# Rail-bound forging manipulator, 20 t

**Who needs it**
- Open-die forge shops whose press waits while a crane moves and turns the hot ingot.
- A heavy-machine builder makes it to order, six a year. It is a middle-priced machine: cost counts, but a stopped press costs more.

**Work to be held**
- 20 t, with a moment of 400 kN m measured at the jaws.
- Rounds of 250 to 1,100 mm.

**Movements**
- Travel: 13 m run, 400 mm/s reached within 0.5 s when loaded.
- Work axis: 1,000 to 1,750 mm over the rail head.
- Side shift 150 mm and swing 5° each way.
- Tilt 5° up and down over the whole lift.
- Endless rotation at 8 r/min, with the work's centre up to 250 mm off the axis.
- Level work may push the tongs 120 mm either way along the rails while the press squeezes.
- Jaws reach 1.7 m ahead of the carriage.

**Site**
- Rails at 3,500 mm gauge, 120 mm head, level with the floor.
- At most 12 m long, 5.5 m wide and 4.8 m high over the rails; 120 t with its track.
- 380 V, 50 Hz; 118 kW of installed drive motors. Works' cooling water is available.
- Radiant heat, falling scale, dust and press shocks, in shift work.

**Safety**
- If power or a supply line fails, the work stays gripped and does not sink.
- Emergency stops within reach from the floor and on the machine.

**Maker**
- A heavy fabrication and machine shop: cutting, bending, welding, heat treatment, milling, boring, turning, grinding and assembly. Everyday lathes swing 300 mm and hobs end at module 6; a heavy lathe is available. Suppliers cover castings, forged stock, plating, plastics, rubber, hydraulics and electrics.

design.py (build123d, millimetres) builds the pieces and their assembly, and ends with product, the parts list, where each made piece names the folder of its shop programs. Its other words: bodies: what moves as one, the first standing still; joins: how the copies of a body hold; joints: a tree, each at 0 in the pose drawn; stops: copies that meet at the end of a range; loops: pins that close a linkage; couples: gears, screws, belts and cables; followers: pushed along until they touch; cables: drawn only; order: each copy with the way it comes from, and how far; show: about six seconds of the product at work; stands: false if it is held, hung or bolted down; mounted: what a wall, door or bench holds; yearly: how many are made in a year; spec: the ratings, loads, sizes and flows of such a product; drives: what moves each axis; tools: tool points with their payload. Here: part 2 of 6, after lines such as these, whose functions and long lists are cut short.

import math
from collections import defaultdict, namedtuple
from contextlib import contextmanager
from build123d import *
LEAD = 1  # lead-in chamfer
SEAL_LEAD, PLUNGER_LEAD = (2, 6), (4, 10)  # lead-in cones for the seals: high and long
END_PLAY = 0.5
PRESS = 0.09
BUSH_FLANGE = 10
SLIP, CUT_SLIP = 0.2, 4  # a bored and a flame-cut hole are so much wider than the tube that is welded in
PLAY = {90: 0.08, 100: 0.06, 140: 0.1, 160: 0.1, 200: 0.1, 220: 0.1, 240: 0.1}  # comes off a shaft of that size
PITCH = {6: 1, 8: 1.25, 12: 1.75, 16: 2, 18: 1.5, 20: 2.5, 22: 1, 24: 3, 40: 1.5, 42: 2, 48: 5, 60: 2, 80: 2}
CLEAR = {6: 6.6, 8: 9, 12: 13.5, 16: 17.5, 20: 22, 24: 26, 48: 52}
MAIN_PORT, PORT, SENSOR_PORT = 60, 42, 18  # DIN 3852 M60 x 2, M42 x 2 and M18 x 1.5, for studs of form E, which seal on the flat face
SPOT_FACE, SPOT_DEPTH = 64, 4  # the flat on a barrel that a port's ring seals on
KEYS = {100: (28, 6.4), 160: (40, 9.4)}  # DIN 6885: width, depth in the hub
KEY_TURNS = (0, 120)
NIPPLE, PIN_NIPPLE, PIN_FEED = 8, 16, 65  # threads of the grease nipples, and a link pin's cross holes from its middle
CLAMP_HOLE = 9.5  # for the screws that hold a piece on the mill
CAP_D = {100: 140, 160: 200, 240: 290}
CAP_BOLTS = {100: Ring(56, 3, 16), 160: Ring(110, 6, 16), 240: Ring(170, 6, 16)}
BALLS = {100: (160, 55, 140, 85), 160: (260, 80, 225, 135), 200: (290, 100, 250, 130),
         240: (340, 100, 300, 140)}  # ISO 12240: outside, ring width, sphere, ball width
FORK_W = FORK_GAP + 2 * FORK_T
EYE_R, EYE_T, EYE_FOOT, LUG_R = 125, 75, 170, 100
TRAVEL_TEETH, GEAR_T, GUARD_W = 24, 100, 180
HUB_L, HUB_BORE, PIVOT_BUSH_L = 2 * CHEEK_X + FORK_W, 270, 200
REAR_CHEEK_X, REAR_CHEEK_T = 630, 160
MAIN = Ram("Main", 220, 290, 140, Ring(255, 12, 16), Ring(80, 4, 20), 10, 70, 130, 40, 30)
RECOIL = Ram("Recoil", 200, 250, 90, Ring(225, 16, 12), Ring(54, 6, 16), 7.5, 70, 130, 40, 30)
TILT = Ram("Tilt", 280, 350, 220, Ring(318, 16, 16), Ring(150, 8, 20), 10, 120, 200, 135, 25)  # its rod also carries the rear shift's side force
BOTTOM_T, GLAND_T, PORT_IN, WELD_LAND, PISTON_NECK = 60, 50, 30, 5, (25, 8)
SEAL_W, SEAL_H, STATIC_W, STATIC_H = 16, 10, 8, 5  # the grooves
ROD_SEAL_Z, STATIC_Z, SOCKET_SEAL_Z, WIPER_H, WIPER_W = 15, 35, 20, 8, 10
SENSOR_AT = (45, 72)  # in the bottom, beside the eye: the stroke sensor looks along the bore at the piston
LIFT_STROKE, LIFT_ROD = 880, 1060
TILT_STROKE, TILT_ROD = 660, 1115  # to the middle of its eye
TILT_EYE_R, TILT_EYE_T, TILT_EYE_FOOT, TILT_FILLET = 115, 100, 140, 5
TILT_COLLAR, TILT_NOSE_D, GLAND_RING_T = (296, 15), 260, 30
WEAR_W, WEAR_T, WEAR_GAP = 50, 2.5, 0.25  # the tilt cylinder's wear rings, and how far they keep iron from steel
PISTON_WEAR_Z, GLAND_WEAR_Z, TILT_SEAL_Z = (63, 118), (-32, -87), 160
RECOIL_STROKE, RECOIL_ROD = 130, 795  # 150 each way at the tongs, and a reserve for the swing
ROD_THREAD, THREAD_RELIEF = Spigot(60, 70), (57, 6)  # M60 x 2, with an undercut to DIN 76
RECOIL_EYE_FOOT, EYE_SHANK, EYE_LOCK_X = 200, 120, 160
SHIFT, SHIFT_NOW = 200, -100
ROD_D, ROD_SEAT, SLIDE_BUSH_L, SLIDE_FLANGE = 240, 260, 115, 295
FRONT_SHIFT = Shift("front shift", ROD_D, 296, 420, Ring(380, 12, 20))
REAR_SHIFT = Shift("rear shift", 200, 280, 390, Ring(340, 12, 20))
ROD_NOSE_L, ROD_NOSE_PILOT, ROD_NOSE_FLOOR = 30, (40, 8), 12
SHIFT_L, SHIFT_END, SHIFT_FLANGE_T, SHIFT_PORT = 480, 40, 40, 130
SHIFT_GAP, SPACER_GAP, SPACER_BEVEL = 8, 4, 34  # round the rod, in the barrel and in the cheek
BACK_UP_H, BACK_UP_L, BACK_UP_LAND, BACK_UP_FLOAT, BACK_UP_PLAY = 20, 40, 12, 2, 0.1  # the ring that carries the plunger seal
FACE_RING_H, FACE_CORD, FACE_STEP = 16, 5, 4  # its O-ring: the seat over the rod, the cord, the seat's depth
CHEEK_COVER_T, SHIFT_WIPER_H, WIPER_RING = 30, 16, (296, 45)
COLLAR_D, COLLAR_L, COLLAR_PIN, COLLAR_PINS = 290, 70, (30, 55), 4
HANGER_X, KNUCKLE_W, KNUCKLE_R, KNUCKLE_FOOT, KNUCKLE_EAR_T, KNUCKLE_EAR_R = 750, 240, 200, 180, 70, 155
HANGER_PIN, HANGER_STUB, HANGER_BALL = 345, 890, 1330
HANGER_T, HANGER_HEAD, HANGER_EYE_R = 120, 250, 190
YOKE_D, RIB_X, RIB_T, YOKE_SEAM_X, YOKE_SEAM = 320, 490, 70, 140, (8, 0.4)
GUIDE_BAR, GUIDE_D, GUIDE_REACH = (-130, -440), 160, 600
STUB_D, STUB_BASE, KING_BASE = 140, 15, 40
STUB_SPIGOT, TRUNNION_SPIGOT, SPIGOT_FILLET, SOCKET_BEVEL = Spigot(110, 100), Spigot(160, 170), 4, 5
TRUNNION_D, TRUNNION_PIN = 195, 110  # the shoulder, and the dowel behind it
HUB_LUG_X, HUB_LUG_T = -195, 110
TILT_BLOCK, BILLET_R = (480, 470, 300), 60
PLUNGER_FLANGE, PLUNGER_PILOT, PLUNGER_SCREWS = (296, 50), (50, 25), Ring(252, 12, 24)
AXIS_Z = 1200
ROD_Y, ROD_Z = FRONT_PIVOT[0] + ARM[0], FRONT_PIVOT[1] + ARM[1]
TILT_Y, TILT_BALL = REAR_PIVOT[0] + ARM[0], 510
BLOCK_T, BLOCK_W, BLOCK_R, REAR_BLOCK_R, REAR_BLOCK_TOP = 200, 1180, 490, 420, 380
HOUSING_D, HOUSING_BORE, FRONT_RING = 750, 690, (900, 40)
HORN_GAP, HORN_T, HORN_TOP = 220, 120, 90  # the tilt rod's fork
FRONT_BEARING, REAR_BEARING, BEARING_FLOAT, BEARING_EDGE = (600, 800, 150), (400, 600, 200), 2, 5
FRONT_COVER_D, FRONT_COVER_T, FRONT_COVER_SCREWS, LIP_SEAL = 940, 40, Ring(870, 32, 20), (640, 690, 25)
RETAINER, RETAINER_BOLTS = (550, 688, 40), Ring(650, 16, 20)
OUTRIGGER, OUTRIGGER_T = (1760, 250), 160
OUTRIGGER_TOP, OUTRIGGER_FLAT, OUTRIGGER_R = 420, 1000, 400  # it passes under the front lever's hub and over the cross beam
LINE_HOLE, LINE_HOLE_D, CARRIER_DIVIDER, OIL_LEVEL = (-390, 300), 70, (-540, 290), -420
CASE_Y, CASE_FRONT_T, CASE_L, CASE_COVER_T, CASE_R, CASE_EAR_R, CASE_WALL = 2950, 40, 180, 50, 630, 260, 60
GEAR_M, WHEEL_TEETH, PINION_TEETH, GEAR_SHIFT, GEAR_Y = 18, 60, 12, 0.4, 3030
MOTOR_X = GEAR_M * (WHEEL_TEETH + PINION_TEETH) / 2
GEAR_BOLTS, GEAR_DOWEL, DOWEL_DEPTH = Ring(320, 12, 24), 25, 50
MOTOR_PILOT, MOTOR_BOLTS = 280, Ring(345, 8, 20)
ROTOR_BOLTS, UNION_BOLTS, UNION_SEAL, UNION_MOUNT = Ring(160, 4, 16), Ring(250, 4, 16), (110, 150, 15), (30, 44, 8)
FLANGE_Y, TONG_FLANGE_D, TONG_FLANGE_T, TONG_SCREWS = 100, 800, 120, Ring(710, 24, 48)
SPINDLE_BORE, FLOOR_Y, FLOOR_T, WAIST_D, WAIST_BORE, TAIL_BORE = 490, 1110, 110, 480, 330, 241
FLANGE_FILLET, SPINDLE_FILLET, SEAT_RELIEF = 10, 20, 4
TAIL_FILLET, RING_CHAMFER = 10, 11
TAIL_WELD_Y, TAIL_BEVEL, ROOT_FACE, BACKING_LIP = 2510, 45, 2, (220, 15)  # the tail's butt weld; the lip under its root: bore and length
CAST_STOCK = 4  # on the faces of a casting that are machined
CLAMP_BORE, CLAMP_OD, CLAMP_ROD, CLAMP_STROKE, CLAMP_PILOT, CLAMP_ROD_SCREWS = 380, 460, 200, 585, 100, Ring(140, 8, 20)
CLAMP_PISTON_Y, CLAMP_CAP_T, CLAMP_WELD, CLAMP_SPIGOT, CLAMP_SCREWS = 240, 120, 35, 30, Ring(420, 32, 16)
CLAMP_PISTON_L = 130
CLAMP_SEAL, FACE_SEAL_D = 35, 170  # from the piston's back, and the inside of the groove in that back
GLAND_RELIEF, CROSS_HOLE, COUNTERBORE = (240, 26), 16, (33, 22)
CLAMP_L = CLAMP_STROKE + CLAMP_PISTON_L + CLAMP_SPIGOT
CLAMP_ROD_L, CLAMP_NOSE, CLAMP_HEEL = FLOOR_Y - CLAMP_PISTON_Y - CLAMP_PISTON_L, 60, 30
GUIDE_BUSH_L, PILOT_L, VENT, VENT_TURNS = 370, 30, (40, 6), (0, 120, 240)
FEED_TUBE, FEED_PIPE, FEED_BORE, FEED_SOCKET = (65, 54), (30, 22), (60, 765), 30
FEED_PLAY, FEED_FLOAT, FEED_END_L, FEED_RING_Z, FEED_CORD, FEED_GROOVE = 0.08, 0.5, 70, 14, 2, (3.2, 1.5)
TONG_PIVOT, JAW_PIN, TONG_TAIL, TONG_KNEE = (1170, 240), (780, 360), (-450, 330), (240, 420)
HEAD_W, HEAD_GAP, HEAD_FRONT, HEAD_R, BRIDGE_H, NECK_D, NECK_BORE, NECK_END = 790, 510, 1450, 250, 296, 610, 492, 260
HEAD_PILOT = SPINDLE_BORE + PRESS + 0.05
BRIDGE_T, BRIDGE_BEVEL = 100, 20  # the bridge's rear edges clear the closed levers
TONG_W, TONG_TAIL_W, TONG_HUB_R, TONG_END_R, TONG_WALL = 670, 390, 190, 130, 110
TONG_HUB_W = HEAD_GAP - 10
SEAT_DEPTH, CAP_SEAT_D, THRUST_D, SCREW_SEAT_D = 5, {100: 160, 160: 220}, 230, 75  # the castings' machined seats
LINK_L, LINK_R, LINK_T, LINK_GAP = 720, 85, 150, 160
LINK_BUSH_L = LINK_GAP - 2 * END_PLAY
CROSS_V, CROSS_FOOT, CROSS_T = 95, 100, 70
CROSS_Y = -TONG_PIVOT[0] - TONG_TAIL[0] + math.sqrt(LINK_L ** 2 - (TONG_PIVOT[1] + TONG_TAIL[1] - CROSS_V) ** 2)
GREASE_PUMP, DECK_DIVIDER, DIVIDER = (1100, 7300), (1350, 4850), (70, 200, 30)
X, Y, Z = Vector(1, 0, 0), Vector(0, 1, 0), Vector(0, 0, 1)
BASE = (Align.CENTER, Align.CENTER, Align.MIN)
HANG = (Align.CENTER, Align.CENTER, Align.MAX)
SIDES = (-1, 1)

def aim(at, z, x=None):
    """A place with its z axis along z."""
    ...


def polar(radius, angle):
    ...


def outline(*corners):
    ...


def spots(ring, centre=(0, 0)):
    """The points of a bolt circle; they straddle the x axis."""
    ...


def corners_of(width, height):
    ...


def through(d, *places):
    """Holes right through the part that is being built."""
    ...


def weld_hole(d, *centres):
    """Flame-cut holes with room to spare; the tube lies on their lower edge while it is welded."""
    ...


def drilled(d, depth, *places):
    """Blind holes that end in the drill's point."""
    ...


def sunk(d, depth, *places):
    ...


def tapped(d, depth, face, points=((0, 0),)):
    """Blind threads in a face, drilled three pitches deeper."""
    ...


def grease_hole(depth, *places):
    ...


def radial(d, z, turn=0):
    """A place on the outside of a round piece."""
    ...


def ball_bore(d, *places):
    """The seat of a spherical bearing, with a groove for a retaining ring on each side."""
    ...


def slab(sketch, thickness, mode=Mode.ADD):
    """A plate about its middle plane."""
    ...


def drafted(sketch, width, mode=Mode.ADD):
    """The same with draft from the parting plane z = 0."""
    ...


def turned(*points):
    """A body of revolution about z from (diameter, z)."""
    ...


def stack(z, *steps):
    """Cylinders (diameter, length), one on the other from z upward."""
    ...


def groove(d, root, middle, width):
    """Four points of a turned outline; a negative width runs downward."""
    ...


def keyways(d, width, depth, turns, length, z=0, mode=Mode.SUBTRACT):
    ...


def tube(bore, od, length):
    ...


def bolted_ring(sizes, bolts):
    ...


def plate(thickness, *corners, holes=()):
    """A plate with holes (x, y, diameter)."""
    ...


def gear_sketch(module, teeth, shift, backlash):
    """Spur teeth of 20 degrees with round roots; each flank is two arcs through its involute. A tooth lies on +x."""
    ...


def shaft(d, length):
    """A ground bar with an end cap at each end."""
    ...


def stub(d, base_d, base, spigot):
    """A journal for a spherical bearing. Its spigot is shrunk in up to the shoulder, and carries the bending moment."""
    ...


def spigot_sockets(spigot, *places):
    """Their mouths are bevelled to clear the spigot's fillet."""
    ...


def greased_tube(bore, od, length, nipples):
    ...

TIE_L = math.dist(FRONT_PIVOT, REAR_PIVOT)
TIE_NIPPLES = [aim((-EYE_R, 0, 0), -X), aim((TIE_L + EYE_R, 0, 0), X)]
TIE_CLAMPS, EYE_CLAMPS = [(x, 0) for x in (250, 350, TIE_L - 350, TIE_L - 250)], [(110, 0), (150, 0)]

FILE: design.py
def make_tie_rod():
    with BuildPart() as part:
        slab(outline((0, 0, EYE_R), (300, -290, -200), (TIE_L - 300, -290, -200), (TIE_L, 0, EYE_R), (TIE_L - 300, 290, -200), (300, 290, -200)), EYE_T)
        ball_bore(100, (0, 0), (TIE_L, 0))
        grease_hole(EYE_R, *TIE_NIPPLES)
        through(CLAMP_HOLE, *TIE_CLAMPS)
    return part.part


# ---------------------------------------------------------------- lift, tilt and recoil cylinders

EYE_NIPPLE = aim((0, -EYE_R, 0), -Y)


def make_cylinder_eye():
    with BuildPart() as part:
        slab(outline((0, 0, EYE_R), (EYE_FOOT, -EYE_SHANK / 2), (EYE_FOOT, EYE_SHANK / 2)), EYE_T)
        ball_bore(100, (0, 0))
        grease_hole(EYE_R, EYE_NIPPLE)
        through(CLAMP_HOLE, *EYE_CLAMPS)
    return part.part


RECOIL_EYE_MOUTH, EYE_LOCK = aim((RECOIL_EYE_FOOT, 0, 0), X), aim((EYE_LOCK_X, EYE_SHANK / 2, 0), Y)
RECOIL_EYE_CLAMPS = [(105, s * 45) for s in SIDES]


def make_recoil_eye():
    """Screwed tight against the rod's shoulder, and locked by a set screw."""
    half, neck = EYE_SHANK / 2, EYE_LOCK_X - 10
    with BuildPart() as part:
        slab(outline((0, 0, EYE_R), (neck, -half - 40, -40), (RECOIL_EYE_FOOT, -half), (RECOIL_EYE_FOOT, half), (neck, half + 40, -40)), EYE_T)
        ball_bore(100, (0, 0))
        grease_hole(EYE_R, EYE_NIPPLE)
        tapped(ROD_THREAD.d, ROD_THREAD.length + 4, RECOIL_EYE_MOUTH)
        sunk(12, half, EYE_LOCK)
        through(CLAMP_HOLE, *RECOIL_EYE_CLAMPS)
    return part.part


def barrel_ports(ram, stroke):
    """The bottom port and the rod-side port. The tilt cylinder's rod-side port lies beyond its block."""
    rod_side = stroke + ram.piston + (PORT_IN if ram is TILT else -PORT_IN)
    return [radial(ram.od - 2 * SPOT_DEPTH, z) for z in (PORT_IN, rod_side)]


def spot_faces(*places):
    with Locations(*places):
        Cylinder(SPOT_FACE / 2, 2 * SPOT_DEPTH, align=BASE, mode=Mode.SUBTRACT)


def lead_in(bore, z):
    """The lead-in at the upper end of a bore, as two points of a turned outline."""
    return [(bore + 2 * SEAL_LEAD[0], z), (bore, z - SEAL_LEAD[1])]


def barrel(ram, stroke):
    ports, length = barrel_ports(ram, stroke), stroke + ram.piston + ram.spigot
    with BuildPart() as part:
        turned((ram.bore, 0), (ram.od, 0), (ram.od, length), *lead_in(ram.bore, length))
        spot_faces(*ports)
        sunk(PORT, ram.od / 4, *ports)
        tapped(ram.gland_screws.thread, 26, Pos(0, 0, length), spots(ram.gland_screws))
    return part.part


def barrel_end(bore, od, thickness):
    """Bevelled toward the barrel, for a weld through the whole wall."""
    land = bore + 2 * WELD_LAND
    turned((0, 0), (land, 0), (od, (od - land) / 3), (od, thickness - 4), (od - 8, thickness), (0, thickness))


def bottom(ram):
    with BuildPart() as part:
        barrel_end(ram.bore, ram.od, BOTTOM_T)
        through(SENSOR_PORT, SENSOR_AT)
    return part.part


def piston_seal_z(ram):
    return TILT_SEAL_Z if ram is TILT else ram.piston / 2


def piston(ram, gap=0.05, wear_rings=()):
    (long, high), length = PISTON_NECK, ram.piston
    d, neck, recess, floor = ram.bore - 2 * gap, ram.bore - 2 * high, ram.rod - 10, length - ram.socket
    rings = [p for z in wear_rings for p in groove(d, ram.bore - 2 * WEAR_T, z, WEAR_W + SLIP)]
    back = [(d, length - high), (neck, length)] if wear_rings else [(d, length - long - high), (neck, length - long), (neck, length)]
    with BuildPart() as part:
        turned((0, ram.recess), (recess, ram.recess), (recess, 0), (neck, 0), (neck, long), (d, long + high), *rings,
               *groove(d, ram.bore - 2 * SEAL_H, piston_seal_z(ram), SEAL_W), *back, (ram.rod + 2 * LEAD, length), (ram.rod, length - LEAD),
               *groove(ram.rod, ram.rod + 2 * STATIC_H, length - SOCKET_SEAL_Z, -STATIC_W), (ram.rod, floor), (0, floor))
        through(CLEAR[ram.piston_screws.thread], *spots(ram.piston_screws))
    return part.part


def wiper_seat(rod, z, gap=0):
    return [(rod + 2 * WIPER_H, z), (rod + 2 * WIPER_H, z - WIPER_W), (rod + 2 * gap, z - WIPER_W)]


def gland_bore(ram, gap=0, wear_rings=()):
    """From the outside in: wiper, rod seal, guide."""
    bore = ram.rod + 2 * gap
    rings = [p for z in wear_rings for p in groove(bore, ram.rod + 2 * WEAR_T, z, -WEAR_W - SLIP)]
    return [*wiper_seat(ram.rod, GLAND_T, gap), *groove(bore, ram.rod + 2 * ram.seal_h, ROD_SEAL_Z, -SEAL_W), *rings, (bore, -ram.spigot)]


def gland(ram):
    d = ram.bore - 0.06
    with BuildPart() as part:
        turned((d - 4, -ram.spigot), (d, 5 - ram.spigot), *groove(d, ram.bore - 2 * STATIC_H, -STATIC_Z, STATIC_W),
               (d, 0), (ram.od, 0), (ram.od, GLAND_T - 2), (ram.od - 4, GLAND_T), *gland_bore(ram))
        through(CLEAR[ram.gland_screws.thread], *spots(ram.gland_screws))
    return part.part


def piston_rod(ram, length):
    d, (high, long) = ram.rod - PLAY[ram.rod], SEAL_LEAD
    with BuildPart() as part:
        turned((0, 0), (d - 2 * high, 0), (d, long), (d, length), (0, length))
        tapped(ram.piston_screws.thread, 36, aim((0, 0, 0), -Z), spots(ram.piston_screws))
    return part.part


def make_lift_barrel():
    return barrel(MAIN, LIFT_STROKE)


def make_tilt_barrel():
    return barrel(TILT, TILT_STROKE)


def make_recoil_barrel():
    return barrel(RECOIL, RECOIL_STROKE)


def make_lift_rod():
    return piston_rod(MAIN, LIFT_ROD)


TILT_EYE = aim((0, 0, TILT_ROD), Y, -Z)
TILT_NIPPLE = radial(TILT.rod, 0, 90)


def make_tilt_rod():
    """Rod and eye are one piece."""
    wide, r = TILT.rod, TILT_FILLET
    with BuildPart() as part:
        add(piston_rod(TILT, TILT_ROD + TILT_EYE_R + LEAD))
        extrude(TILT_EYE * outline((0, 0, TILT_EYE_R), (TILT_ROD, -TILT_EYE_R), (TILT_ROD, TILT_EYE_R)), wide, both=True, mode=Mode.INTERSECT)
        cheek = outline((TILT_EYE_T / 2 + r, TILT_ROD - TILT_EYE_FOOT + r, r), (wide, TILT_ROD - TILT_EYE_FOOT), (wide, TILT_ROD + wide), (TILT_EYE_T / 2, TILT_ROD + wide))
        for turn in (0, 180):
            extrude(Rot(0, 0, turn) * (Plane.YZ * cheek), wide, both=True, mode=Mode.SUBTRACT)
        ball_bore(100, TILT_EYE)
        grease_hole(TILT_EYE_R / 2, TILT_EYE * TILT_NIPPLE)
    return part.part


def make_tilt_bottom():
    """Leaves room for a fillet weld on the barrel's end."""
    with BuildPart() as part:
        Cylinder(TILT.bore / 2 + 2 * WELD_LAND, BOTTOM_T, align=BASE)
        through(SENSOR_PORT, (0, 0))
    return part.part


def make_tilt_piston():
    """Its wear rings lie round the rod's end, far from the gland's."""
    return piston(TILT, WEAR_GAP, PISTON_WEAR_Z)


def make_tilt_gland():
    """Oil passes along its neck. A loose ring takes the place of its flange, since the lathe swings 300"""
    d, neck, (collar, thick) = TILT.bore - 0.06, TILT.bore - 16, TILT_COLLAR
    with BuildPart() as part:
        turned((neck, -TILT.spigot), (neck, 2 * PORT_IN - TILT.spigot - 8), (d, 2 * PORT_IN - TILT.spigot), *groove(d, TILT.bore - 2 * STATIC_H, -STATIC_Z, STATIC_W),
               (d, 0), (collar, 0), (collar, thick), (TILT_NOSE_D, thick), (TILT_NOSE_D, GLAND_T), *gland_bore(TILT, WEAR_GAP, GLAND_WEAR_Z))
    return part.part


def make_gland_ring():
    return bolted_ring((TILT_NOSE_D + CUT_SLIP, TILT.od + 10, GLAND_RING_T), TILT.gland_screws)


def make_recoil_rod():
    (d, length), (root, wide) = ROD_THREAD, THREAD_RELIEF
    tip = RECOIL_ROD + length
    with BuildPart() as part:
        add(piston_rod(RECOIL, RECOIL_ROD))
        turned((0, RECOIL_ROD), (root, RECOIL_ROD), (root, RECOIL_ROD + wide), (d, RECOIL_ROD + wide), (d, tip - 2 * LEAD), (d - 4 * LEAD, tip), (0, tip))
    return part.part


def make_main_bottom():
    return bottom(MAIN)


def make_recoil_bottom():
    return bottom(RECOIL)


def make_main_piston():
    return piston(MAIN)


def make_recoil_piston():
    return piston(RECOIL)


def make_main_gland():
    return gland(MAIN)


def make_recoil_gland():
    return gland(RECOIL)


# ---------------------------------------------------------------- side shift

COLLAR_X = HANGER_X + KNUCKLE_W / 2 + BUSH_FLANGE + COLLAR_L / 2
PLUNGER_L = REAR_CHEEK_X + REAR_CHEEK_T / 2 + SHIFT_L - SHIFT - TILT_BLOCK[0] / 2
ROD_END = HUB_L / 2 + SHIFT_L - SHIFT - ROD_NOSE_L


def shift_inlet(shift):
    return aim((shift.od / 2 - SPOT_DEPTH, 0, SHIFT_PORT), X)


def collar_pins(d, z=0):
    return [radial(d, z, (k + 0.5) * 360 / COLLAR_PINS) for k in range(COLLAR_PINS)]


def make_shift_rod():
    """Bar that is sold ground to f7 and hard-chromed. The collars' pins sit in shallow holes, which leave its core whole."""
    (pilot, deep), (pin_d, pin_l) = ROD_NOSE_PILOT, COLLAR_PIN
    with BuildPart() as part:
        Cylinder((ROD_D - PLAY[ROD_D]) / 2, 2 * ROD_END)
        drilled(pin_d, pin_l + 2, *[at for s in SIDES for at in collar_pins(COLLAR_D, s * COLLAR_X)])
        for end in (aim((0, 0, s * ROD_END), Z * s) for s in SIDES):
            drilled(pilot, deep + 2, end)
            tapped(16, 44, end)
    return part.part


def make_rod_nose():
    """Leads the shift rod into its seal, and is its stop."""
    d, pilot, deep, hole, (high, long) = ROD_D - 2 * PLAY[ROD_D], ROD_NOSE_PILOT[0] - 0.06, ROD_NOSE_PILOT[1], CLEAR[16], PLUNGER_LEAD
    with BuildPart() as part:
        turned((hole, -deep), (pilot - 2 * LEAD, -deep), (pilot, LEAD - deep), (pilot, 0), (d, 0), (d, ROD_NOSE_L - long), (d - 2 * high, ROD_NOSE_L),
               (COUNTERBORE[0], ROD_NOSE_L), (COUNTERBORE[0], ROD_NOSE_FLOOR), (hole, ROD_NOSE_FLOOR))
    return part.part


def spacer_sizes(shift):
    """Bore, outside and length. A spacer is faced to suit, so that cover and barrel clamp the rod's spherical bearing in the cheek."""
    od, width, *_ = BALLS[shift.rod]
    return shift.rod + 2 * SPACER_GAP, od - 0.3, (FORK_W - width) / 2


def make_cheek_spacer():
    (bore, od, length), sphere = spacer_sizes(REAR_SHIFT), BALLS[REAR_SHIFT.rod][2]
    with BuildPart() as part:
        turned((sphere, 0), (od - 2 * LEAD, 0), (od, LEAD), (od, length), (bore, length), (bore, 20), (sphere, 20))
    return part.part


def make_front_cheek_spacer():
    """Countersunk to clear the ball."""
    bore, od, length = spacer_sizes(FRONT_SHIFT)
    with BuildPart() as part:
        turned((bore, SPACER_BEVEL), (bore + 2 * SPACER_BEVEL, 0), (od, 0), (od, length), (bore, length))
    return part.part


def cheek_cover(shift):
    return bolted_ring((shift.rod + 2 * SHIFT_WIPER_H, shift.flange, CHEEK_COVER_T), shift.bolts)


def make_cheek_cover():
    return cheek_cover(REAR_SHIFT)


def make_front_cheek_cover():
    return cheek_cover(FRONT_SHIFT)


def make_wiper_ring():
    """The nose of a front cheek cover, pressed into it; the wiper sits in its mouth."""
    (od, length), bore, seat = WIPER_RING, ROD_D + 2 * SPACER_GAP, ROD_D + 2 * SHIFT_WIPER_H
    spigot, end = seat + PRESS, 2 - CHEEK_COVER_T
    with BuildPart() as part:
        turned((bore, end), (spigot - 2 * LEAD, end), (spigot, end + 2 * LEAD), (spigot, 0), (od, 0), (od, length - 3), (od - 6, length),
               (seat, length), (seat, length - WIPER_W), (bore, length - WIPER_W))
    return part.part


def backing_ring(shift):
    """Floats on the rod as that sags, and holds the plunger seal in a shut groove. Its outer land fits the rod, and leaves the rubber
    no gap to creep into; an O-ring in its inner face seals it against the barrel's shoulder."""
    rod, length = shift.rod, BACK_UP_L - BACK_UP_PLAY
    land, root, seat, od = rod + PLAY[rod], rod + 2 * SEAL_H, rod + 2 * FACE_RING_H, rod + 2 * BACK_UP_H
    with BuildPart() as part:
        turned((land, 0), (od, 0), (od, length), (seat, length), (seat, BACK_UP_L - FACE_STEP), (rod + 1, BACK_UP_L - FACE_STEP),
               (rod + 1, BACK_UP_LAND + SEAL_W), (root, BACK_UP_LAND + SEAL_W), (root, BACK_UP_LAND), (land, BACK_UP_LAND))
    return part.part


def make_backing_ring():
    return backing_ring(REAR_SHIFT)


def make_front_backing_ring():
    return backing_ring(FRONT_SHIFT)


def make_rod_collar():
    with BuildPart() as part:
        Cylinder(COLLAR_D / 2, COLLAR_L)
        through(ROD_D, (0, 0))
        chamfer(part.edges().filter_by(GeomType.CIRCLE), LEAD)
        sunk(COLLAR_PIN[0], COLLAR_D / 4, *collar_pins(COLLAR_D))
    return part.part


def shift_barrel(shift):
    """Wide enough for the end of the rod to swing as the rod sags."""
    seat, bore = shift.rod + 2 * (BACK_UP_H + BACK_UP_FLOAT), shift.rod + 2 * SHIFT_GAP
    with BuildPart() as part:
        turned((seat + 2 * LEAD, 0), (shift.od, 0), (shift.od, SHIFT_L), (bore, SHIFT_L), (bore, BACK_UP_L), (seat, BACK_UP_L), (seat, LEAD))
        spot_faces(shift_inlet(shift))
        sunk(PORT, shift.od / 4, shift_inlet(shift))
    return part.part


def shift_flange(shift):
    return bolted_ring((shift.od + SLIP, shift.flange, SHIFT_FLANGE_T), shift.bolts)


def shift_end(shift):
    with BuildPart() as part:
        barrel_end(shift.rod + 2 * SHIFT_GAP, shift.od, SHIFT_END)
        through(SENSOR_PORT, (0, 0))
    return part.part


def make_shift_barrel():
    return shift_barrel(REAR_SHIFT)


def make_front_shift_barrel():
    return shift_barrel(FRONT_SHIFT)


def make_shift_flange():
    return shift_flange(REAR_SHIFT)


def make_front_shift_flange():
    return shift_flange(FRONT_SHIFT)


def make_shift_end():
    return shift_end(REAR_SHIFT)


def make_front_shift_end():
    return shift_end(FRONT_SHIFT)


def make_tilt_block():
    width, depth, height = TILT_BLOCK
    with BuildPart() as part:
        with BuildSketch(Plane.YZ):
            RectangleRounded(depth, height, BILLET_R)
        extrude(amount=width / 2, both=True)
        through(TILT.od + SLIP, (0, 0))
        for face in (aim((s * width / 2, 0, 0), X * s) for s in SIDES):
            drilled(PLUNGER_PILOT[0], PLUNGER_PILOT[1] + 3, face)
            tapped(PLUNGER_SCREWS.thread, 42, face, spots(PLUNGER_SCREWS))
    return part.part


def make_rear_plunger():
    """Its flange carries the bending moment into the tilt block."""
    d, (flange, thick), (high, long) = REAR_SHIFT.rod - PLAY[REAR_SHIFT.rod], PLUNGER_FLANGE, PLUNGER_LEAD
    pilot, deep = PLUNGER_PILOT[0] - 0.04, PLUNGER_PILOT[1]
    with BuildPart() as part:
        turned((0, -deep), (pilot - 2 * LEAD, -deep), (pilot, LEAD - deep), (pilot, 0), (flange, 0), (flange, thick), (d + 14, thick), (d, thick + 20),
               (d, PLUNGER_L - long), (d - 2 * high, PLUNGER_L), (0, PLUNGER_L))
        through(CLEAR[PLUNGER_SCREWS.thread], *spots(PLUNGER_SCREWS))
    return part.part


# ---------------------------------------------------------------- hangers and side guide

HANGER_HEAD_L = 2 * (KNUCKLE_R - KNUCKLE_EAR_T - END_PLAY)
YOKE_L = 2 * (HANGER_X - KNUCKLE_W / 2 - 2 * BUSH_FLANGE + END_PLAY)
GUIDE_L = 2 * (RIB_X - END_PLAY) - RIB_T
HANGER_NIPPLE, GUIDE_NIPPLE = aim((HANGER_EYE_R, -HANGER_BALL, 0), X), aim((0, GUIDE_REACH + EYE_R, 0), Y)
HANGER_CLAMPS, GUIDE_CLAMPS = [(0, up - HANGER_BALL) for up in (250, 600, 700)], [(-150, 200), (150, 200), (0, 400)]
KNUCKLE_NIPPLE = radial(2 * KNUCKLE_R, 0, 20)
HANGER_SOCKETS = [aim((0, -HANGER_STUB, s * HANGER_T / 2), Z * s) for s in SIDES]  # one hanger serves both sides
YOKE_NIPPLES = [radial(YOKE_D, z, 20) for z in (SLIDE_BUSH_L / 2, YOKE_L - SLIDE_BUSH_L / 2)]
YOKE_SEAMS = [(YOKE_L - YOKE_SEAM[0]) / 2 + s * YOKE_SEAM_X for s in SIDES]
GUIDE_HUB_NIPPLES = [radial(GUIDE_D, z, 90) for z in (LINK_BUSH_L / 2, GUIDE_L - LINK_BUSH_L / 2)]


def make_knuckle_plate():
    """Two side by side make the eye, since the torch cuts 200 at most"""
    with BuildPart() as part:
        slab(outline((0, 0, KNUCKLE_R), (-KNUCKLE_R, -KNUCKLE_FOOT), (KNUCKLE_R, -KNUCKLE_FOOT)), KNUCKLE_W / 2)
        through(ROD_SEAT, (0, 0))
        grease_hole(KNUCKLE_R / 2, KNUCKLE_NIPPLE)
    return part.part


def make_knuckle_ear():
    with BuildPart() as part:
        with BuildSketch():
            Circle(KNUCKLE_EAR_R)
            Rectangle(KNUCKLE_W, HANGER_PIN - KNUCKLE_FOOT, align=(Align.CENTER, Align.MIN))
        extrude(amount=KNUCKLE_EAR_T / 2, both=True)
        through(160, (0, 0))
    return part.part


def make_hanger_head():
    with BuildPart() as part:
        with BuildSketch():
            RectangleRounded(HANGER_HEAD, HANGER_HEAD, BILLET_R)
        extrude(amount=HANGER_HEAD_L / 2, both=True)
        through(180, (0, 0))
    return part.part


def make_hanger():
    top, half = -HANGER_PIN - HANGER_HEAD / 2, HANGER_HEAD / 2 - 10
    with BuildPart() as part:
        slab(outline((half, top), (-half, top), (-half, top - 150), (0, -HANGER_BALL, HANGER_EYE_R), (half, top - 150)), HANGER_T)
        ball_bore(160, (0, -HANGER_BALL))
        spigot_sockets(STUB_SPIGOT, *HANGER_SOCKETS)
        grease_hole(HANGER_EYE_R, HANGER_NIPPLE)
        through(CLAMP_HOLE, *HANGER_CLAMPS)
    return part.part


def make_stub():
    return stub(100, STUB_D, STUB_BASE, STUB_SPIGOT)


def make_king_pin():
    return stub(100, STUB_D, KING_BASE, STUB_SPIGOT)


def make_trunnion():
    """A dowel through the block's back keeps it in its socket."""
    with BuildPart() as part:
        add(stub(160, TRUNNION_D, HANGER_X - 80 - BLOCK_W / 2, TRUNNION_SPIGOT))
        drilled(GEAR_DOWEL, 2 * DOWEL_DEPTH + 2, radial(BLOCK_T, -TRUNNION_PIN))
    return part.part


def make_yoke_tube():
    wide, deep = YOKE_SEAM
    with BuildPart() as part:
        add(greased_tube(ROD_SEAT, YOKE_D, YOKE_L, YOKE_NIPPLES))
        with Locations(*[(0, 0, z) for z in YOKE_SEAMS]):
            add(tube(YOKE_D - 2 * deep, YOKE_D + 2, wide), mode=Mode.SUBTRACT)
    return part.part


def make_yoke_rib():
    with BuildPart() as part:
        slab(outline((YOKE_D / 2 - 15, 0), (15 - YOKE_D / 2, 0), (-260, -550, 40), (260, -550, 40)), RIB_T)
        through(YOKE_D, (0, 0))
        through(100, GUIDE_BAR)
    return part.part


def make_guide_shaft():
    return shaft(100, 2 * RIB_X + RIB_T)


def make_guide_hub():
    return greased_tube(116, GUIDE_D, GUIDE_L, GUIDE_HUB_NIPPLES)


def make_hub_lug():
    with BuildPart() as part:
        slab(outline((-40, -125), (-40, 40), (-105, 40), (-105, -125)), HUB_LUG_T)
        through(GUIDE_D, (0, 0))
    return part.part


def make_guide_arm():
    with BuildPart() as part:
        slab(outline((-330, GUIDE_D / 2), (330, GUIDE_D / 2), (330, 150), (0, GUIDE_REACH, EYE_R), (-330, 150)), EYE_T)
        ball_bore(100, (0, GUIDE_REACH))
        grease_hole(EYE_R, GUIDE_NIPPLE)
        through(CLAMP_HOLE, *GUIDE_CLAMPS)
    return part.part


# ---------------------------------------------------------------- carrier

KING_Y, KING_Z = ROD_Y + GUIDE_BAR[0] + GUIDE_REACH, ROD_Z + GUIDE_BAR[1] - AXIS_Z
CASE_BOLTS = [polar(CASE_R - CASE_WALL / 2, a) * s for a in (56, 79, 101, 124) for s in SIDES] + \
             [(X * MOTOR_X + polar(CASE_EAR_R - CASE_WALL / 2, a)) * s for a in (-45, 0, 45) for s in SIDES] + [Vector(p) for p in corners_of(1140, 668)]
BLOCK_CLAMPS = [p for k, p in enumerate(spots(FRONT_COVER_SCREWS)) if k % 8 in (1, 6)]
CASE_DOWELS = [polar(CASE_R - CASE_WALL / 2, 67) * s for s in SIDES]
TRUNNION_Z = ROD_Z - HANGER_BALL - AXIS_Z
TRUNNION_SOCKETS = [aim((s * BLOCK_W / 2, TRUNNION_Z, 0), X * s) for s in SIDES]
TRUNNION_DOWELS = [aim((s * (BLOCK_W / 2 - TRUNNION_PIN), TRUNNION_Z, -BLOCK_T / 2), -Z) for s in SIDES]
OUTRIGGER_SOCKETS = [aim((s * (HANGER_X + HANGER_T / 2), OUTRIGGER[1], 0), X * s) for s in SIDES]
KING_SOCKET = aim((0, KING_Z - 50 - KING_BASE, 0), Y)
# Each grease way ends on the groove round its bearing's outer ring
FRONT_GREASE_WAY = radial(2 * BLOCK_R, BEARING_FLOAT + (FRONT_BEARING[2] - BLOCK_T) / 2, 90)
REAR_GREASE_WAY = radial(2 * REAR_BLOCK_R, 0, 180)
HOUSING_L = TILT_Y - ROD_Y - BLOCK_T - FRONT_RING[1]
HOUSING_DRAIN = radial(HOUSING_D, HOUSING_L / 3, 90)
DIVIDER_SCREWS = [(0, s * (DIVIDER[1] / 2 - 10)) for s in SIDES]


def grease_way(at, depth):
    drilled(PIN_NIPPLE - PITCH[PIN_NIPPLE], depth + 5, at)
    sunk(PIN_NIPPLE, 16, at)


def make_front_block():
    half = BLOCK_W / 2
    with BuildPart() as part:
        slab(outline((-half, -BLOCK_R), (half, -BLOCK_R), (half - 330, BLOCK_R - 330, 330), (330 - half, BLOCK_R - 330, 330)), BLOCK_T)
        through(FRONT_BEARING[1], (0, 0))
        tapped(20, 36, Pos(0, 0, BLOCK_T / 2), spots(FRONT_COVER_SCREWS))
        through(CLAMP_HOLE, *BLOCK_CLAMPS)  # hold it on the mill; the front ring shuts them
        spigot_sockets(TRUNNION_SPIGOT, *TRUNNION_SOCKETS)
        sunk(GEAR_DOWEL, BLOCK_T / 2, *TRUNNION_DOWELS)
        grease_way(FRONT_GREASE_WAY, BLOCK_R - FRONT_BEARING[1] / 2)
    return part.part


def make_rear_block():
    """Its two horns are the fork of the tilt rod."""
    gap, out, top, r = HORN_GAP / 2, HORN_GAP / 2 + HORN_T, TILT_BALL + HORN_TOP, 20
    half = [(out + 100, REAR_BLOCK_TOP - 10, 0), (out + 2 * r, REAR_BLOCK_TOP + 2 * r, -2 * r), (out, top, 0), (gap, top, 0), (gap - r, REAR_BLOCK_TOP + r, -r)]
    with BuildPart() as part:
        slab(outline(*half, *[(-x, y, radius) for x, y, radius in half[::-1]], (0, 0, REAR_BLOCK_R)), BLOCK_T)
        through(REAR_BEARING[1], (0, 0))
        through(100, aim((0, TILT_BALL, 0), X))
        through(CLEAR[RETAINER_BOLTS.thread], *spots(RETAINER_BOLTS))
        grease_way(REAR_GREASE_WAY, REAR_BLOCK_R - REAR_BEARING[1] / 2)
    return part.part


def make_front_ring():
    return tube(HOUSING_BORE, *FRONT_RING)

def make_housing_tube():
    """The bearings' spent grease gathers in it, and is let out underneath."""
    with BuildPart() as part:
        add(tube(HOUSING_BORE, HOUSING_D, HOUSING_L))
        sunk(PORT, HOUSING_D / 4, HOUSING_DRAIN)
    return part.part


def make_housing_neck():
    return tube(HOUSING_BORE, HOUSING_D, CASE_Y - TILT_Y - BLOCK_T / 2)


def make_outrigger():
    end, z = HANGER_X + HANGER_T / 2, OUTRIGGER[1]
    half = [(end, z - 100), (end, z + 100), (OUTRIGGER_FLAT / 2, OUTRIGGER_TOP)]
    with BuildPart() as part:
        slab(outline(*half, *[(-x, y) for x, y in half[::-1]], (0, 0, OUTRIGGER_R)), OUTRIGGER_T)
        weld_hole(HOUSING_D, (0, 0))
        spigot_sockets(STUB_SPIGOT, *OUTRIGGER_SOCKETS)
        through(LINE_HOLE_D, LINE_HOLE)
        tapped(6, 14, Pos(*CARRIER_DIVIDER, OUTRIGGER_T / 2), DIVIDER_SCREWS)
    return part.part


def make_king_saddle():
    top = KING_SOCKET.position.Y
    with BuildPart() as part:
        slab(outline((-260, 200), (260, 200), (260, 360), (100, top), (-100, top), (-260, 360)), OUTRIGGER_T)
        through(HOUSING_D, (0, 0))
        spigot_sockets(STUB_SPIGOT, KING_SOCKET)
    return part.part


def case_outline(less=0):
    return outline((MOTOR_X, 0, CASE_EAR_R - less), (0, 0, CASE_R - less), (-MOTOR_X, 0, CASE_EAR_R - less), (0, 0, CASE_R - less))


def make_case_front():
    """It laps half the rim, which leaves a corner for the weld, and room for the leaning tilt cylinder."""
    with BuildPart() as part:
        slab(case_outline(CASE_WALL / 2), CASE_FRONT_T)
        through(HOUSING_BORE, (0, 0))
    return part.part


def make_case_rim():
    with BuildPart() as part:
        slab(case_outline(), CASE_L)
        slab(case_outline(CASE_WALL), CASE_L, Mode.SUBTRACT)
        tapped(20, 36, Pos(0, 0, CASE_L / 2), CASE_BOLTS)
        drilled(GEAR_DOWEL, DOWEL_DEPTH, *[p + Z * (CASE_L / 2) for p in CASE_DOWELS])
    return part.part


OIL_PLUGS = {"Vent plug": (0, CASE_WALL + 40 - CASE_R), "Plug": (0, CASE_R - CASE_WALL - 40), "Level plug": (-200, -OIL_LEVEL)}


def make_case_cover():
    with BuildPart() as part:
        slab(case_outline(), CASE_COVER_T)
        through(UNION_SEAL[1], (0, 0))
        through(GEAR_DOWEL, *CASE_DOWELS)
        through(16, *spots(UNION_BOLTS))
        through(CLEAR[20], *CASE_BOLTS)
        through(SENSOR_PORT, *OIL_PLUGS.values())
        for s in SIDES:
            through(MOTOR_PILOT, (s * MOTOR_X, 0))
            through(20, *spots(MOTOR_BOLTS, (s * MOTOR_X, 0)))
    return part.part


def make_front_cover():
    with BuildPart() as part:
        Cylinder(FRONT_COVER_D / 2, FRONT_COVER_T, align=BASE)
        through(LIP_SEAL[1], (0, 0))
        through(CLEAR[20], *spots(FRONT_COVER_SCREWS))
    return part.part


def make_bearing_retainer():
    return bolted_ring(RETAINER, RETAINER_BOLTS)


def make_thrust_ring():
    """In front of the rear bearing; the retainer's screws reach it through the block."""
    with BuildPart() as part:
        add(tube(*RETAINER))
        through(RETAINER_BOLTS.thread, *spots(RETAINER_BOLTS))
    return part.part


GEAR_DOWELS = [polar(GEAR_BOLTS.pcd / 2, a) for a in (0, 90, 180, 270)]


def make_gear_wheel():
    with BuildPart() as part:
        slab(gear_sketch(GEAR_M, WHEEL_TEETH, -GEAR_SHIFT, 0.5), GEAR_T)
        through(FEED_TUBE[0] + 5, (0, 0))
        through(CLEAR[24], *spots(GEAR_BOLTS))
        drilled(GEAR_DOWEL, DOWEL_DEPTH, *[aim(p - Z * (GEAR_T / 2), -Z) for p in GEAR_DOWELS])
        tapped(16, 26, Pos(0, 0, GEAR_T / 2), spots(ROTOR_BOLTS))
    return part.part


def make_gear_pinion():
    with BuildPart() as part:
        slab(gear_sketch(GEAR_M, PINION_TEETH, GEAR_SHIFT, 0.5), GEAR_T)
        through(100, (0, 0))
        keyways(100, *KEYS[100], KEY_TURNS, GEAR_T)
    return part.part


# ---------------------------------------------------------------- spindle and clamp cylinder

SPINDLE_TAIL_Y = TILT_Y - BLOCK_T / 2
FEED_END_Y = GEAR_Y + GEAR_T + FEED_SOCKET
FRONT_BEARING_Y = ROD_Y + BLOCK_T / 2 - BEARING_FLOAT - FRONT_BEARING[2]  # the front ring keeps it on its seat
WELD_Z, FLOOR_Z = TAIL_WELD_Y - FLANGE_Y, FLOOR_Y - FLANGE_Y
SPINDLE_L, LIP_D = WELD_Z + BACKING_LIP[1], TAIL_BORE - SLIP
SEAT_Z = TONG_FLANGE_T + SPINDLE_FILLET + 10, FRONT_BEARING_Y + FRONT_BEARING[2] - FLANGE_Y
DISTANCE_L, SLEEVE_CHAMFER = GEAR_Y - TILT_Y - BLOCK_T / 2, SPINDLE_FILLET - SEAT_RELIEF
SHOULDER_Z = SPINDLE_TAIL_Y - FLANGE_Y - DISTANCE_L
SPINDLE_NIPPLES = [radial(TONG_FLANGE_D, TONG_FLANGE_T / 2, turn + 60) for turn in VENT_TURNS]
FEED_PIPE_END = CLAMP_ROD_L + CLAMP_NOSE - 15  # the floor of its socket in the rod


def spindle_body(stock=0):
    """Flange, barrel, waist and shoulder are one piece. The front bearing's seat is a raised band, so that the flange's fillet runs out freely.
    The end is bevelled through its whole wall for the tail's weld; a lip centres the tail and backs the root."""
    rim, seat, tail, end = TONG_FLANGE_D / 2 + stock, (FRONT_BEARING[0] + PRESS) / 2, (REAR_BEARING[0] + PRESS) / 2 + stock, SPINDLE_L + stock
    barrel, ramp = FRONT_BEARING[0] / 2 - SEAT_RELIEF, 2 * SEAT_RELIEF
    root = [] if stock else [(TAIL_BORE / 2 + ROOT_FACE, WELD_Z), (LIP_D / 2, WELD_Z)]
    with BuildPart() as part:
        revolve(Plane.XZ * outline((0, -stock), (rim, -stock), (rim, TONG_FLANGE_T + stock), (barrel + SPINDLE_FILLET, TONG_FLANGE_T + SPINDLE_FILLET, stock - SPINDLE_FILLET),
                                   (barrel + stock, SEAT_Z[0] - ramp), (seat + stock, SEAT_Z[0]), (seat + stock, SEAT_Z[1]), (barrel, SEAT_Z[1] + ramp),
                                   (barrel - 110, FLOOR_Z + 20, 100), (WAIST_D / 2 + 150, FLOOR_Z + 260, -150), (WAIST_D / 2, SHOULDER_Z + stock / 2),
                                   (tail + TAIL_FILLET, SHOULDER_Z + stock + TAIL_FILLET, -TAIL_FILLET), (tail, WELD_Z - TAIL_BEVEL + stock), *root,
                                   (LIP_D / 2 + stock, end), (0, end)), Axis.Z)
    return part.part


def spindle_core(stock=0):
    """The room for the clamp cylinder, and the bore of waist and tail. The floor between them has a raised seat on each side."""
    room, seat, hole, front, back = SPINDLE_BORE / 2 - 5, CLAMP_ROD / 2 + 5, CLAMP_PILOT / 2 - 5, FLOOR_Z - stock, FLOOR_Z + FLOOR_T + stock
    end = SPINDLE_L + stock
    with BuildPart() as part:
        revolve(Plane.XZ * outline((0, -stock), (room, -stock), (room - 40, FLOOR_Z - 35, 40), (seat, FLOOR_Z + 5), (seat, front), (hole, front), (hole, back),
                                   (seat, back), (seat, FLOOR_Z + FLOOR_T - 5), (WAIST_BORE / 2 - 25, FLOOR_Z + FLOOR_T + 20, 25),
                                   (WAIST_BORE / 2, SHOULDER_Z - 260), (BACKING_LIP[0] / 2, SHOULDER_Z - 60), (BACKING_LIP[0] / 2, end), (0, end)), Axis.Z)
    return part.part


def make_spindle():
    with BuildPart() as part:
        add(spindle_body())
        add(spindle_core(), mode=Mode.SUBTRACT)
        drilled(SPINDLE_BORE, GUIDE_BUSH_L - PILOT_L, aim((0, 0, 0), -Z))
        through(CLAMP_PILOT, (0, 0))
        through(CLEAR[CLAMP_ROD_SCREWS.thread], *spots(CLAMP_ROD_SCREWS))
        tapped(TONG_SCREWS.thread, 75, aim((0, 0, 0), -Z), spots(TONG_SCREWS))
        drilled(PIN_NIPPLE - PITCH[PIN_NIPPLE], (TONG_FLANGE_D - CLAMP_OD) / 2, *SPINDLE_NIPPLES)
        sunk(PIN_NIPPLE, 16, *SPINDLE_NIPPLES)
    return part.part


def make_spindle_tail():
    """Butt-welded through the whole wall, 190 before the rear bearing, and then tempered and ground with the spindle as one."""
    length = GEAR_Y - TAIL_WELD_Y
    with BuildPart() as part:
        add(tube(TAIL_BORE, REAR_BEARING[0] + PRESS, length))
        tapped(GEAR_BOLTS.thread, 48, Pos(0, 0, length), spots(GEAR_BOLTS))
        drilled(GEAR_DOWEL, DOWEL_DEPTH, *[p + Z * length for p in GEAR_DOWELS])
    return part.part


def make_seal_sleeve():
    """The lip seal's track, and the front bearing's shoulder; its chamfer clears the flange's fillet."""
    bore, od, length = FRONT_BEARING[0], LIP_SEAL[0], FRONT_BEARING_Y - FLANGE_Y - TONG_FLANGE_T
    with BuildPart() as part:
        turned((bore, SLEEVE_CHAMFER), (bore + 2 * SLEEVE_CHAMFER, 0), (od, 0), (od, length), (bore, length))
    return part.part


def make_distance_ring():
    """One on each side of the rear bearing; its chamfer clears the fillet of the spindle's shoulder."""
    bore, od = REAR_BEARING[0], REAR_BEARING[0] + 55
    with BuildPart() as part:
        turned((bore, RING_CHAMFER), (bore + 2 * RING_CHAMFER, 0), (od, 0), (od, DISTANCE_L), (bore, DISTANCE_L))
    return part.part


def make_guide_bush():
    """Its grooves vent the room behind the clamp cylinder; grease comes in between them."""
    with BuildPart() as part:
        add(tube(CLAMP_OD, SPINDLE_BORE + PRESS, GUIDE_BUSH_L))
        keyways(CLAMP_OD, *VENT, VENT_TURNS, GUIDE_BUSH_L, GUIDE_BUSH_L / 2)
        sunk(10, 30, *[radial(SPINDLE_BORE + 2, PILOT_L + TONG_FLANGE_T / 2, turn + 60) for turn in VENT_TURNS])
    return part.part


def make_clamp_barrel():
    """The cap sits in its front end, which is bevelled for the weld."""
    od = CLAMP_OD - 0.4  # it swells by 0.2 under pressure
    with BuildPart() as part:
        turned((CLAMP_BORE, CLAMP_WELD - CLAMP_CAP_T), (CLAMP_BORE + 2 * CLAMP_WELD, -CLAMP_CAP_T), (od, -CLAMP_CAP_T), (od, CLAMP_L), *lead_in(CLAMP_BORE, CLAMP_L))
        tapped(16, 26, Pos(0, 0, CLAMP_L), spots(CLAMP_SCREWS))
    return part.part


def make_clamp_cap():
    with BuildPart() as part:
        Cylinder(CLAMP_BORE / 2, CLAMP_CAP_T, align=BASE)
    return part.part


def make_crosshead_lug():
    return plate(CROSS_T, (0, -CROSS_V, LINK_R), (0, CROSS_V, LINK_R), (-CROSS_FOOT, 130), (-CROSS_FOOT, -130), holes=[(0, s * CROSS_V, 100) for s in SIDES])


def make_clamp_piston():
    d = CLAMP_BORE - 0.2
    with BuildPart() as part:
        turned((CLAMP_PILOT, 0), (d, 0), *groove(d, CLAMP_BORE - 2 * SEAL_H, CLAMP_PISTON_L - CLAMP_SEAL, SEAL_W), (d, CLAMP_PISTON_L), (CLAMP_PILOT, CLAMP_PISTON_L))
        through(CLEAR[CLAMP_ROD_SCREWS.thread], *spots(CLAMP_ROD_SCREWS))
        sunk(*COUNTERBORE, *[aim(p, -Z) for p in spots(CLAMP_ROD_SCREWS)])
        with Locations((0, 0, CLAMP_PISTON_L - STATIC_H)):  # its ring seals the screws' holes
            add(tube(FACE_SEAL_D, FACE_SEAL_D + 2 * STATIC_W, STATIC_H), mode=Mode.SUBTRACT)
    return part.part


CLAMP_ROD_SEAL = GLAND_RELIEF[1] + 10  # from the gland's inner face, clear of the rod's cross holes


def make_clamp_gland():
    d, od, (relief, deep) = CLAMP_BORE - 0.1, CLAMP_OD - 4, GLAND_RELIEF
    with BuildPart() as part:
        turned((CLAMP_ROD, deep - CLAMP_SPIGOT), (relief, deep - CLAMP_SPIGOT), (relief, -CLAMP_SPIGOT), (d, -CLAMP_SPIGOT),
               *groove(d, CLAMP_BORE - 2 * STATIC_H, -CLAMP_SPIGOT / 2, STATIC_W), (d, 0), (od, 0), (od, GLAND_T), *wiper_seat(CLAMP_ROD, GLAND_T),
               *groove(CLAMP_ROD, CLAMP_ROD + 2 * SEAL_H, CLAMP_ROD_SEAL - CLAMP_SPIGOT + SEAL_W / 2, -SEAL_W))
        through(CLEAR[16], *spots(CLAMP_SCREWS))
    return part.part


def make_clamp_rod():
    """Screwed to the spindle's floor from the tail. The middle bore feeds the closing side, the cross holes the opening side."""
    d, pilot, top, (high, long) = CLAMP_ROD - PLAY[CLAMP_ROD], CLAMP_PILOT - PLAY[CLAMP_PILOT], CLAMP_ROD_L + CLAMP_NOSE, SEAL_LEAD
    heel = aim((0, 0, -CLAMP_HEEL), -Z)
    with BuildPart() as part:
        turned((0, -CLAMP_HEEL), (pilot - 6, -CLAMP_HEEL), (pilot, 3 - CLAMP_HEEL), (pilot, 0), (d, 0), (d, CLAMP_ROD_L - long),
               (d - 2 * high, CLAMP_ROD_L), (pilot, CLAMP_ROD_L), (pilot, top - 3), (pilot - 6, top), (0, top))
        drilled(*FEED_BORE, heel)
        drilled(FEED_TUBE[0], 2 * FEED_SOCKET, heel)
        drilled(FEED_PIPE[0], CLAMP_HEEL + FEED_PIPE_END, heel)
        through(FEED_PIPE[1], (0, 0))
        through(CROSS_HOLE, *[aim((0, 0, CLAMP_ROD_L - CROSS_HOLE), way) for way in (X, Y)])
        for shoulder in (aim((0, 0, 0), -Z), Pos(0, 0, CLAMP_ROD_L)):
            tapped(CLAMP_ROD_SCREWS.thread, 36, shoulder, spots(CLAMP_ROD_SCREWS))
    return part.part


# The feed lines float between the rotor and the cones of their sockets in the rod, which their noses reach into.
FEED_TUBE_L = FEED_END_Y - FLOOR_Y - CLAMP_HEEL + 2 * FEED_SOCKET
FEED_PIPE_L = FEED_END_Y + FEED_SOCKET - FLOOR_Y + FEED_PIPE_END


def feed_end(od, bore):
    """Welded to each end of a feed line, which is too long for the lathe; it slips into the clamp rod or the union's rotor with an O-ring."""
    d, (wide, deep) = od - FEED_PLAY, FEED_GROOVE
    with BuildPart() as part:
        turned((bore, 0), (d - 2 * LEAD, 0), (d, 3 * LEAD), *groove(d, od - 2 * deep, FEED_RING_Z, wide), (d, FEED_END_L), (bore, FEED_END_L))
    return part.part


def make_feed_tube_end():
    return feed_end(*FEED_TUBE)


def make_feed_pipe_end():
    return feed_end(*FEED_PIPE)


def make_feed_tube():
    return tube(*FEED_TUBE[::-1], FEED_TUBE_L - 2 * FEED_END_L)


def make_feed_pipe():
    return tube(*FEED_PIPE[::-1], FEED_PIPE_L - 2 * FEED_END_L)


# ---------------------------------------------------------------- tongs: x forward, y outward, z along the pins

HEAD_PIVOTS = [(TONG_PIVOT[0], s * TONG_PIVOT[1]) for s in SIDES]


HEAD_SHOULDER = TONG_FLANGE_T + CAST_STOCK - FLANGE_Y
HEAD_CLAMPS = [p for span in (50, 150, 250, 350) for p in corners_of(240, span)]  # in the bridge


def head_body(stock=0):
    """The flange is cast on; the neck flares into two flat cheeks."""
    start, (f, v), neck = -FLANGE_Y - stock, TONG_PIVOT, NECK_D / 2
    root, blend = (HEAD_SHOULDER + 2 * FLANGE_FILLET, neck), (HEAD_SHOULDER + FLANGE_FILLET, neck + FLANGE_FILLET, -FLANGE_FILLET)
    with BuildPart() as part:
        revolve(outline((root[0], 0), (HEAD_FRONT + 50, 0), (HEAD_FRONT + 50, 570), (f + 30, 370, 250), (NECK_END, neck + 200, -200), root), Axis.X)
        drafted(outline((0, neck + 20), (0, -neck - 20), (430, -neck - 320, -300), (f, -v, HEAD_R), (HEAD_FRONT - 30, 30 - BRIDGE_H / 2, 30),
                        (HEAD_FRONT - 30, BRIDGE_H / 2 - 30, 30), (f, v, HEAD_R), (430, neck + 320, -300)), HEAD_W, Mode.INTERSECT)
        revolve(outline((start, 0), (root[0], 0), root, blend, (HEAD_SHOULDER, TONG_FLANGE_D / 2), (start, TONG_FLANGE_D / 2)), Axis.X)
    return part.part


def head_core(stock=0):
    """The room for crosshead, links and levers; it leaves the bridge between the cheeks, and a thrust face round each pivot."""
    half, back, far = BRIDGE_H / 2, HEAD_FRONT - BRIDGE_T, HEAD_FRONT + 120
    edge = [(back, half - BRIDGE_BEVEL), (back + BRIDGE_BEVEL, half), (far, half), (far, 620), (480, 620)]
    with BuildPart() as part:
        drafted(outline(*edge, *[(f, -v) for f, v in edge[::-1]]), HEAD_GAP + 2 * SEAT_DEPTH)
        with Locations(*[aim((*p, s * (HEAD_GAP / 2 - stock)), Z * s) for p in HEAD_PIVOTS for s in SIDES]):
            Cylinder(THRUST_D / 2, 20, align=BASE, mode=Mode.SUBTRACT)
        drafted(outline((60, 430), (60, -430), (560, -430), (560, 430)), LINK_GAP + 10)
        with Locations(aim((-FLANGE_Y - stock, 0, 0), X)):
            stack(0, (HEAD_PILOT - 2 * stock, PILOT_L + 5 + stock), (NECK_BORE, 615))
            Cone(0, TONG_FLANGE_D / 2, 200, align=HANG)
        with Locations(*[(-CROSS_Y, s * CROSS_V) for s in SIDES]):  # lets the crosshead pins and their bolts in
            Cylinder(CAP_D[100] / 2 + 5, HEAD_W / 2 - 30, align=HANG)
            Cylinder(CAP_BOLTS[100].pcd / 2 + 17, NECK_BORE / 2 - 15, align=BASE)
    return part.part


def faced(d, width, *centres):
    """Machined seats on both sides of a casting that is so wide."""
    with Locations(*[aim((*p, s * (width / 2 - SEAT_DEPTH)), Z * s) for p in centres for s in SIDES]):
        Cylinder(d / 2, 2 * SEAT_DEPTH, align=BASE, mode=Mode.SUBTRACT)


def make_tong_head():
    with BuildPart() as part:
        add(head_body())
        add(head_core(), mode=Mode.SUBTRACT)
        through(160, *HEAD_PIVOTS)
        faced(CAP_SEAT_D[160], HEAD_W, *HEAD_PIVOTS)
        sunk(CLEAR[TONG_SCREWS.thread], TONG_FLANGE_T + 1, *[aim((-FLANGE_Y, 0, 0), -X) * Pos(p) for p in spots(TONG_SCREWS)])
        sunk(SCREW_SEAT_D, CAST_STOCK, *[aim((HEAD_SHOULDER, 0, 0), X) * Pos(p) for p in spots(TONG_SCREWS)])
        through(CLAMP_HOLE, *[aim((HEAD_FRONT, *p), X) for p in HEAD_CLAMPS])
    return part.part


def lever_plan(less):
    """The lever seen from outside: narrow at the tail, wide at the jaw."""
    half = [(-800, TONG_TAIL_W / 2 - less), (-250, TONG_TAIL_W / 2 - less), (200, TONG_W / 2 - less), (1100, TONG_W / 2 - less)]
    return Plane.XZ * outline(*[(f, -u) for f, u in half], *half[::-1])


def lever_body():
    with BuildPart() as part:
        drafted(outline((0, 0, TONG_HUB_R), (400, 60, -150), (*JAW_PIN, TONG_END_R), (*TONG_KNEE, 140), (*TONG_TAIL, TONG_END_R)), TONG_W + 20)
        extrude(lever_plan(0), 800, both=True, mode=Mode.INTERSECT)
        with Locations(*[aim((0, 0, s * TONG_HUB_W / 2), Z * s) for s in SIDES]):  # room for the head's cheeks
            Cone(HEAD_R + 40, HEAD_R + 70, 100, align=BASE, mode=Mode.SUBTRACT)
    return part.part
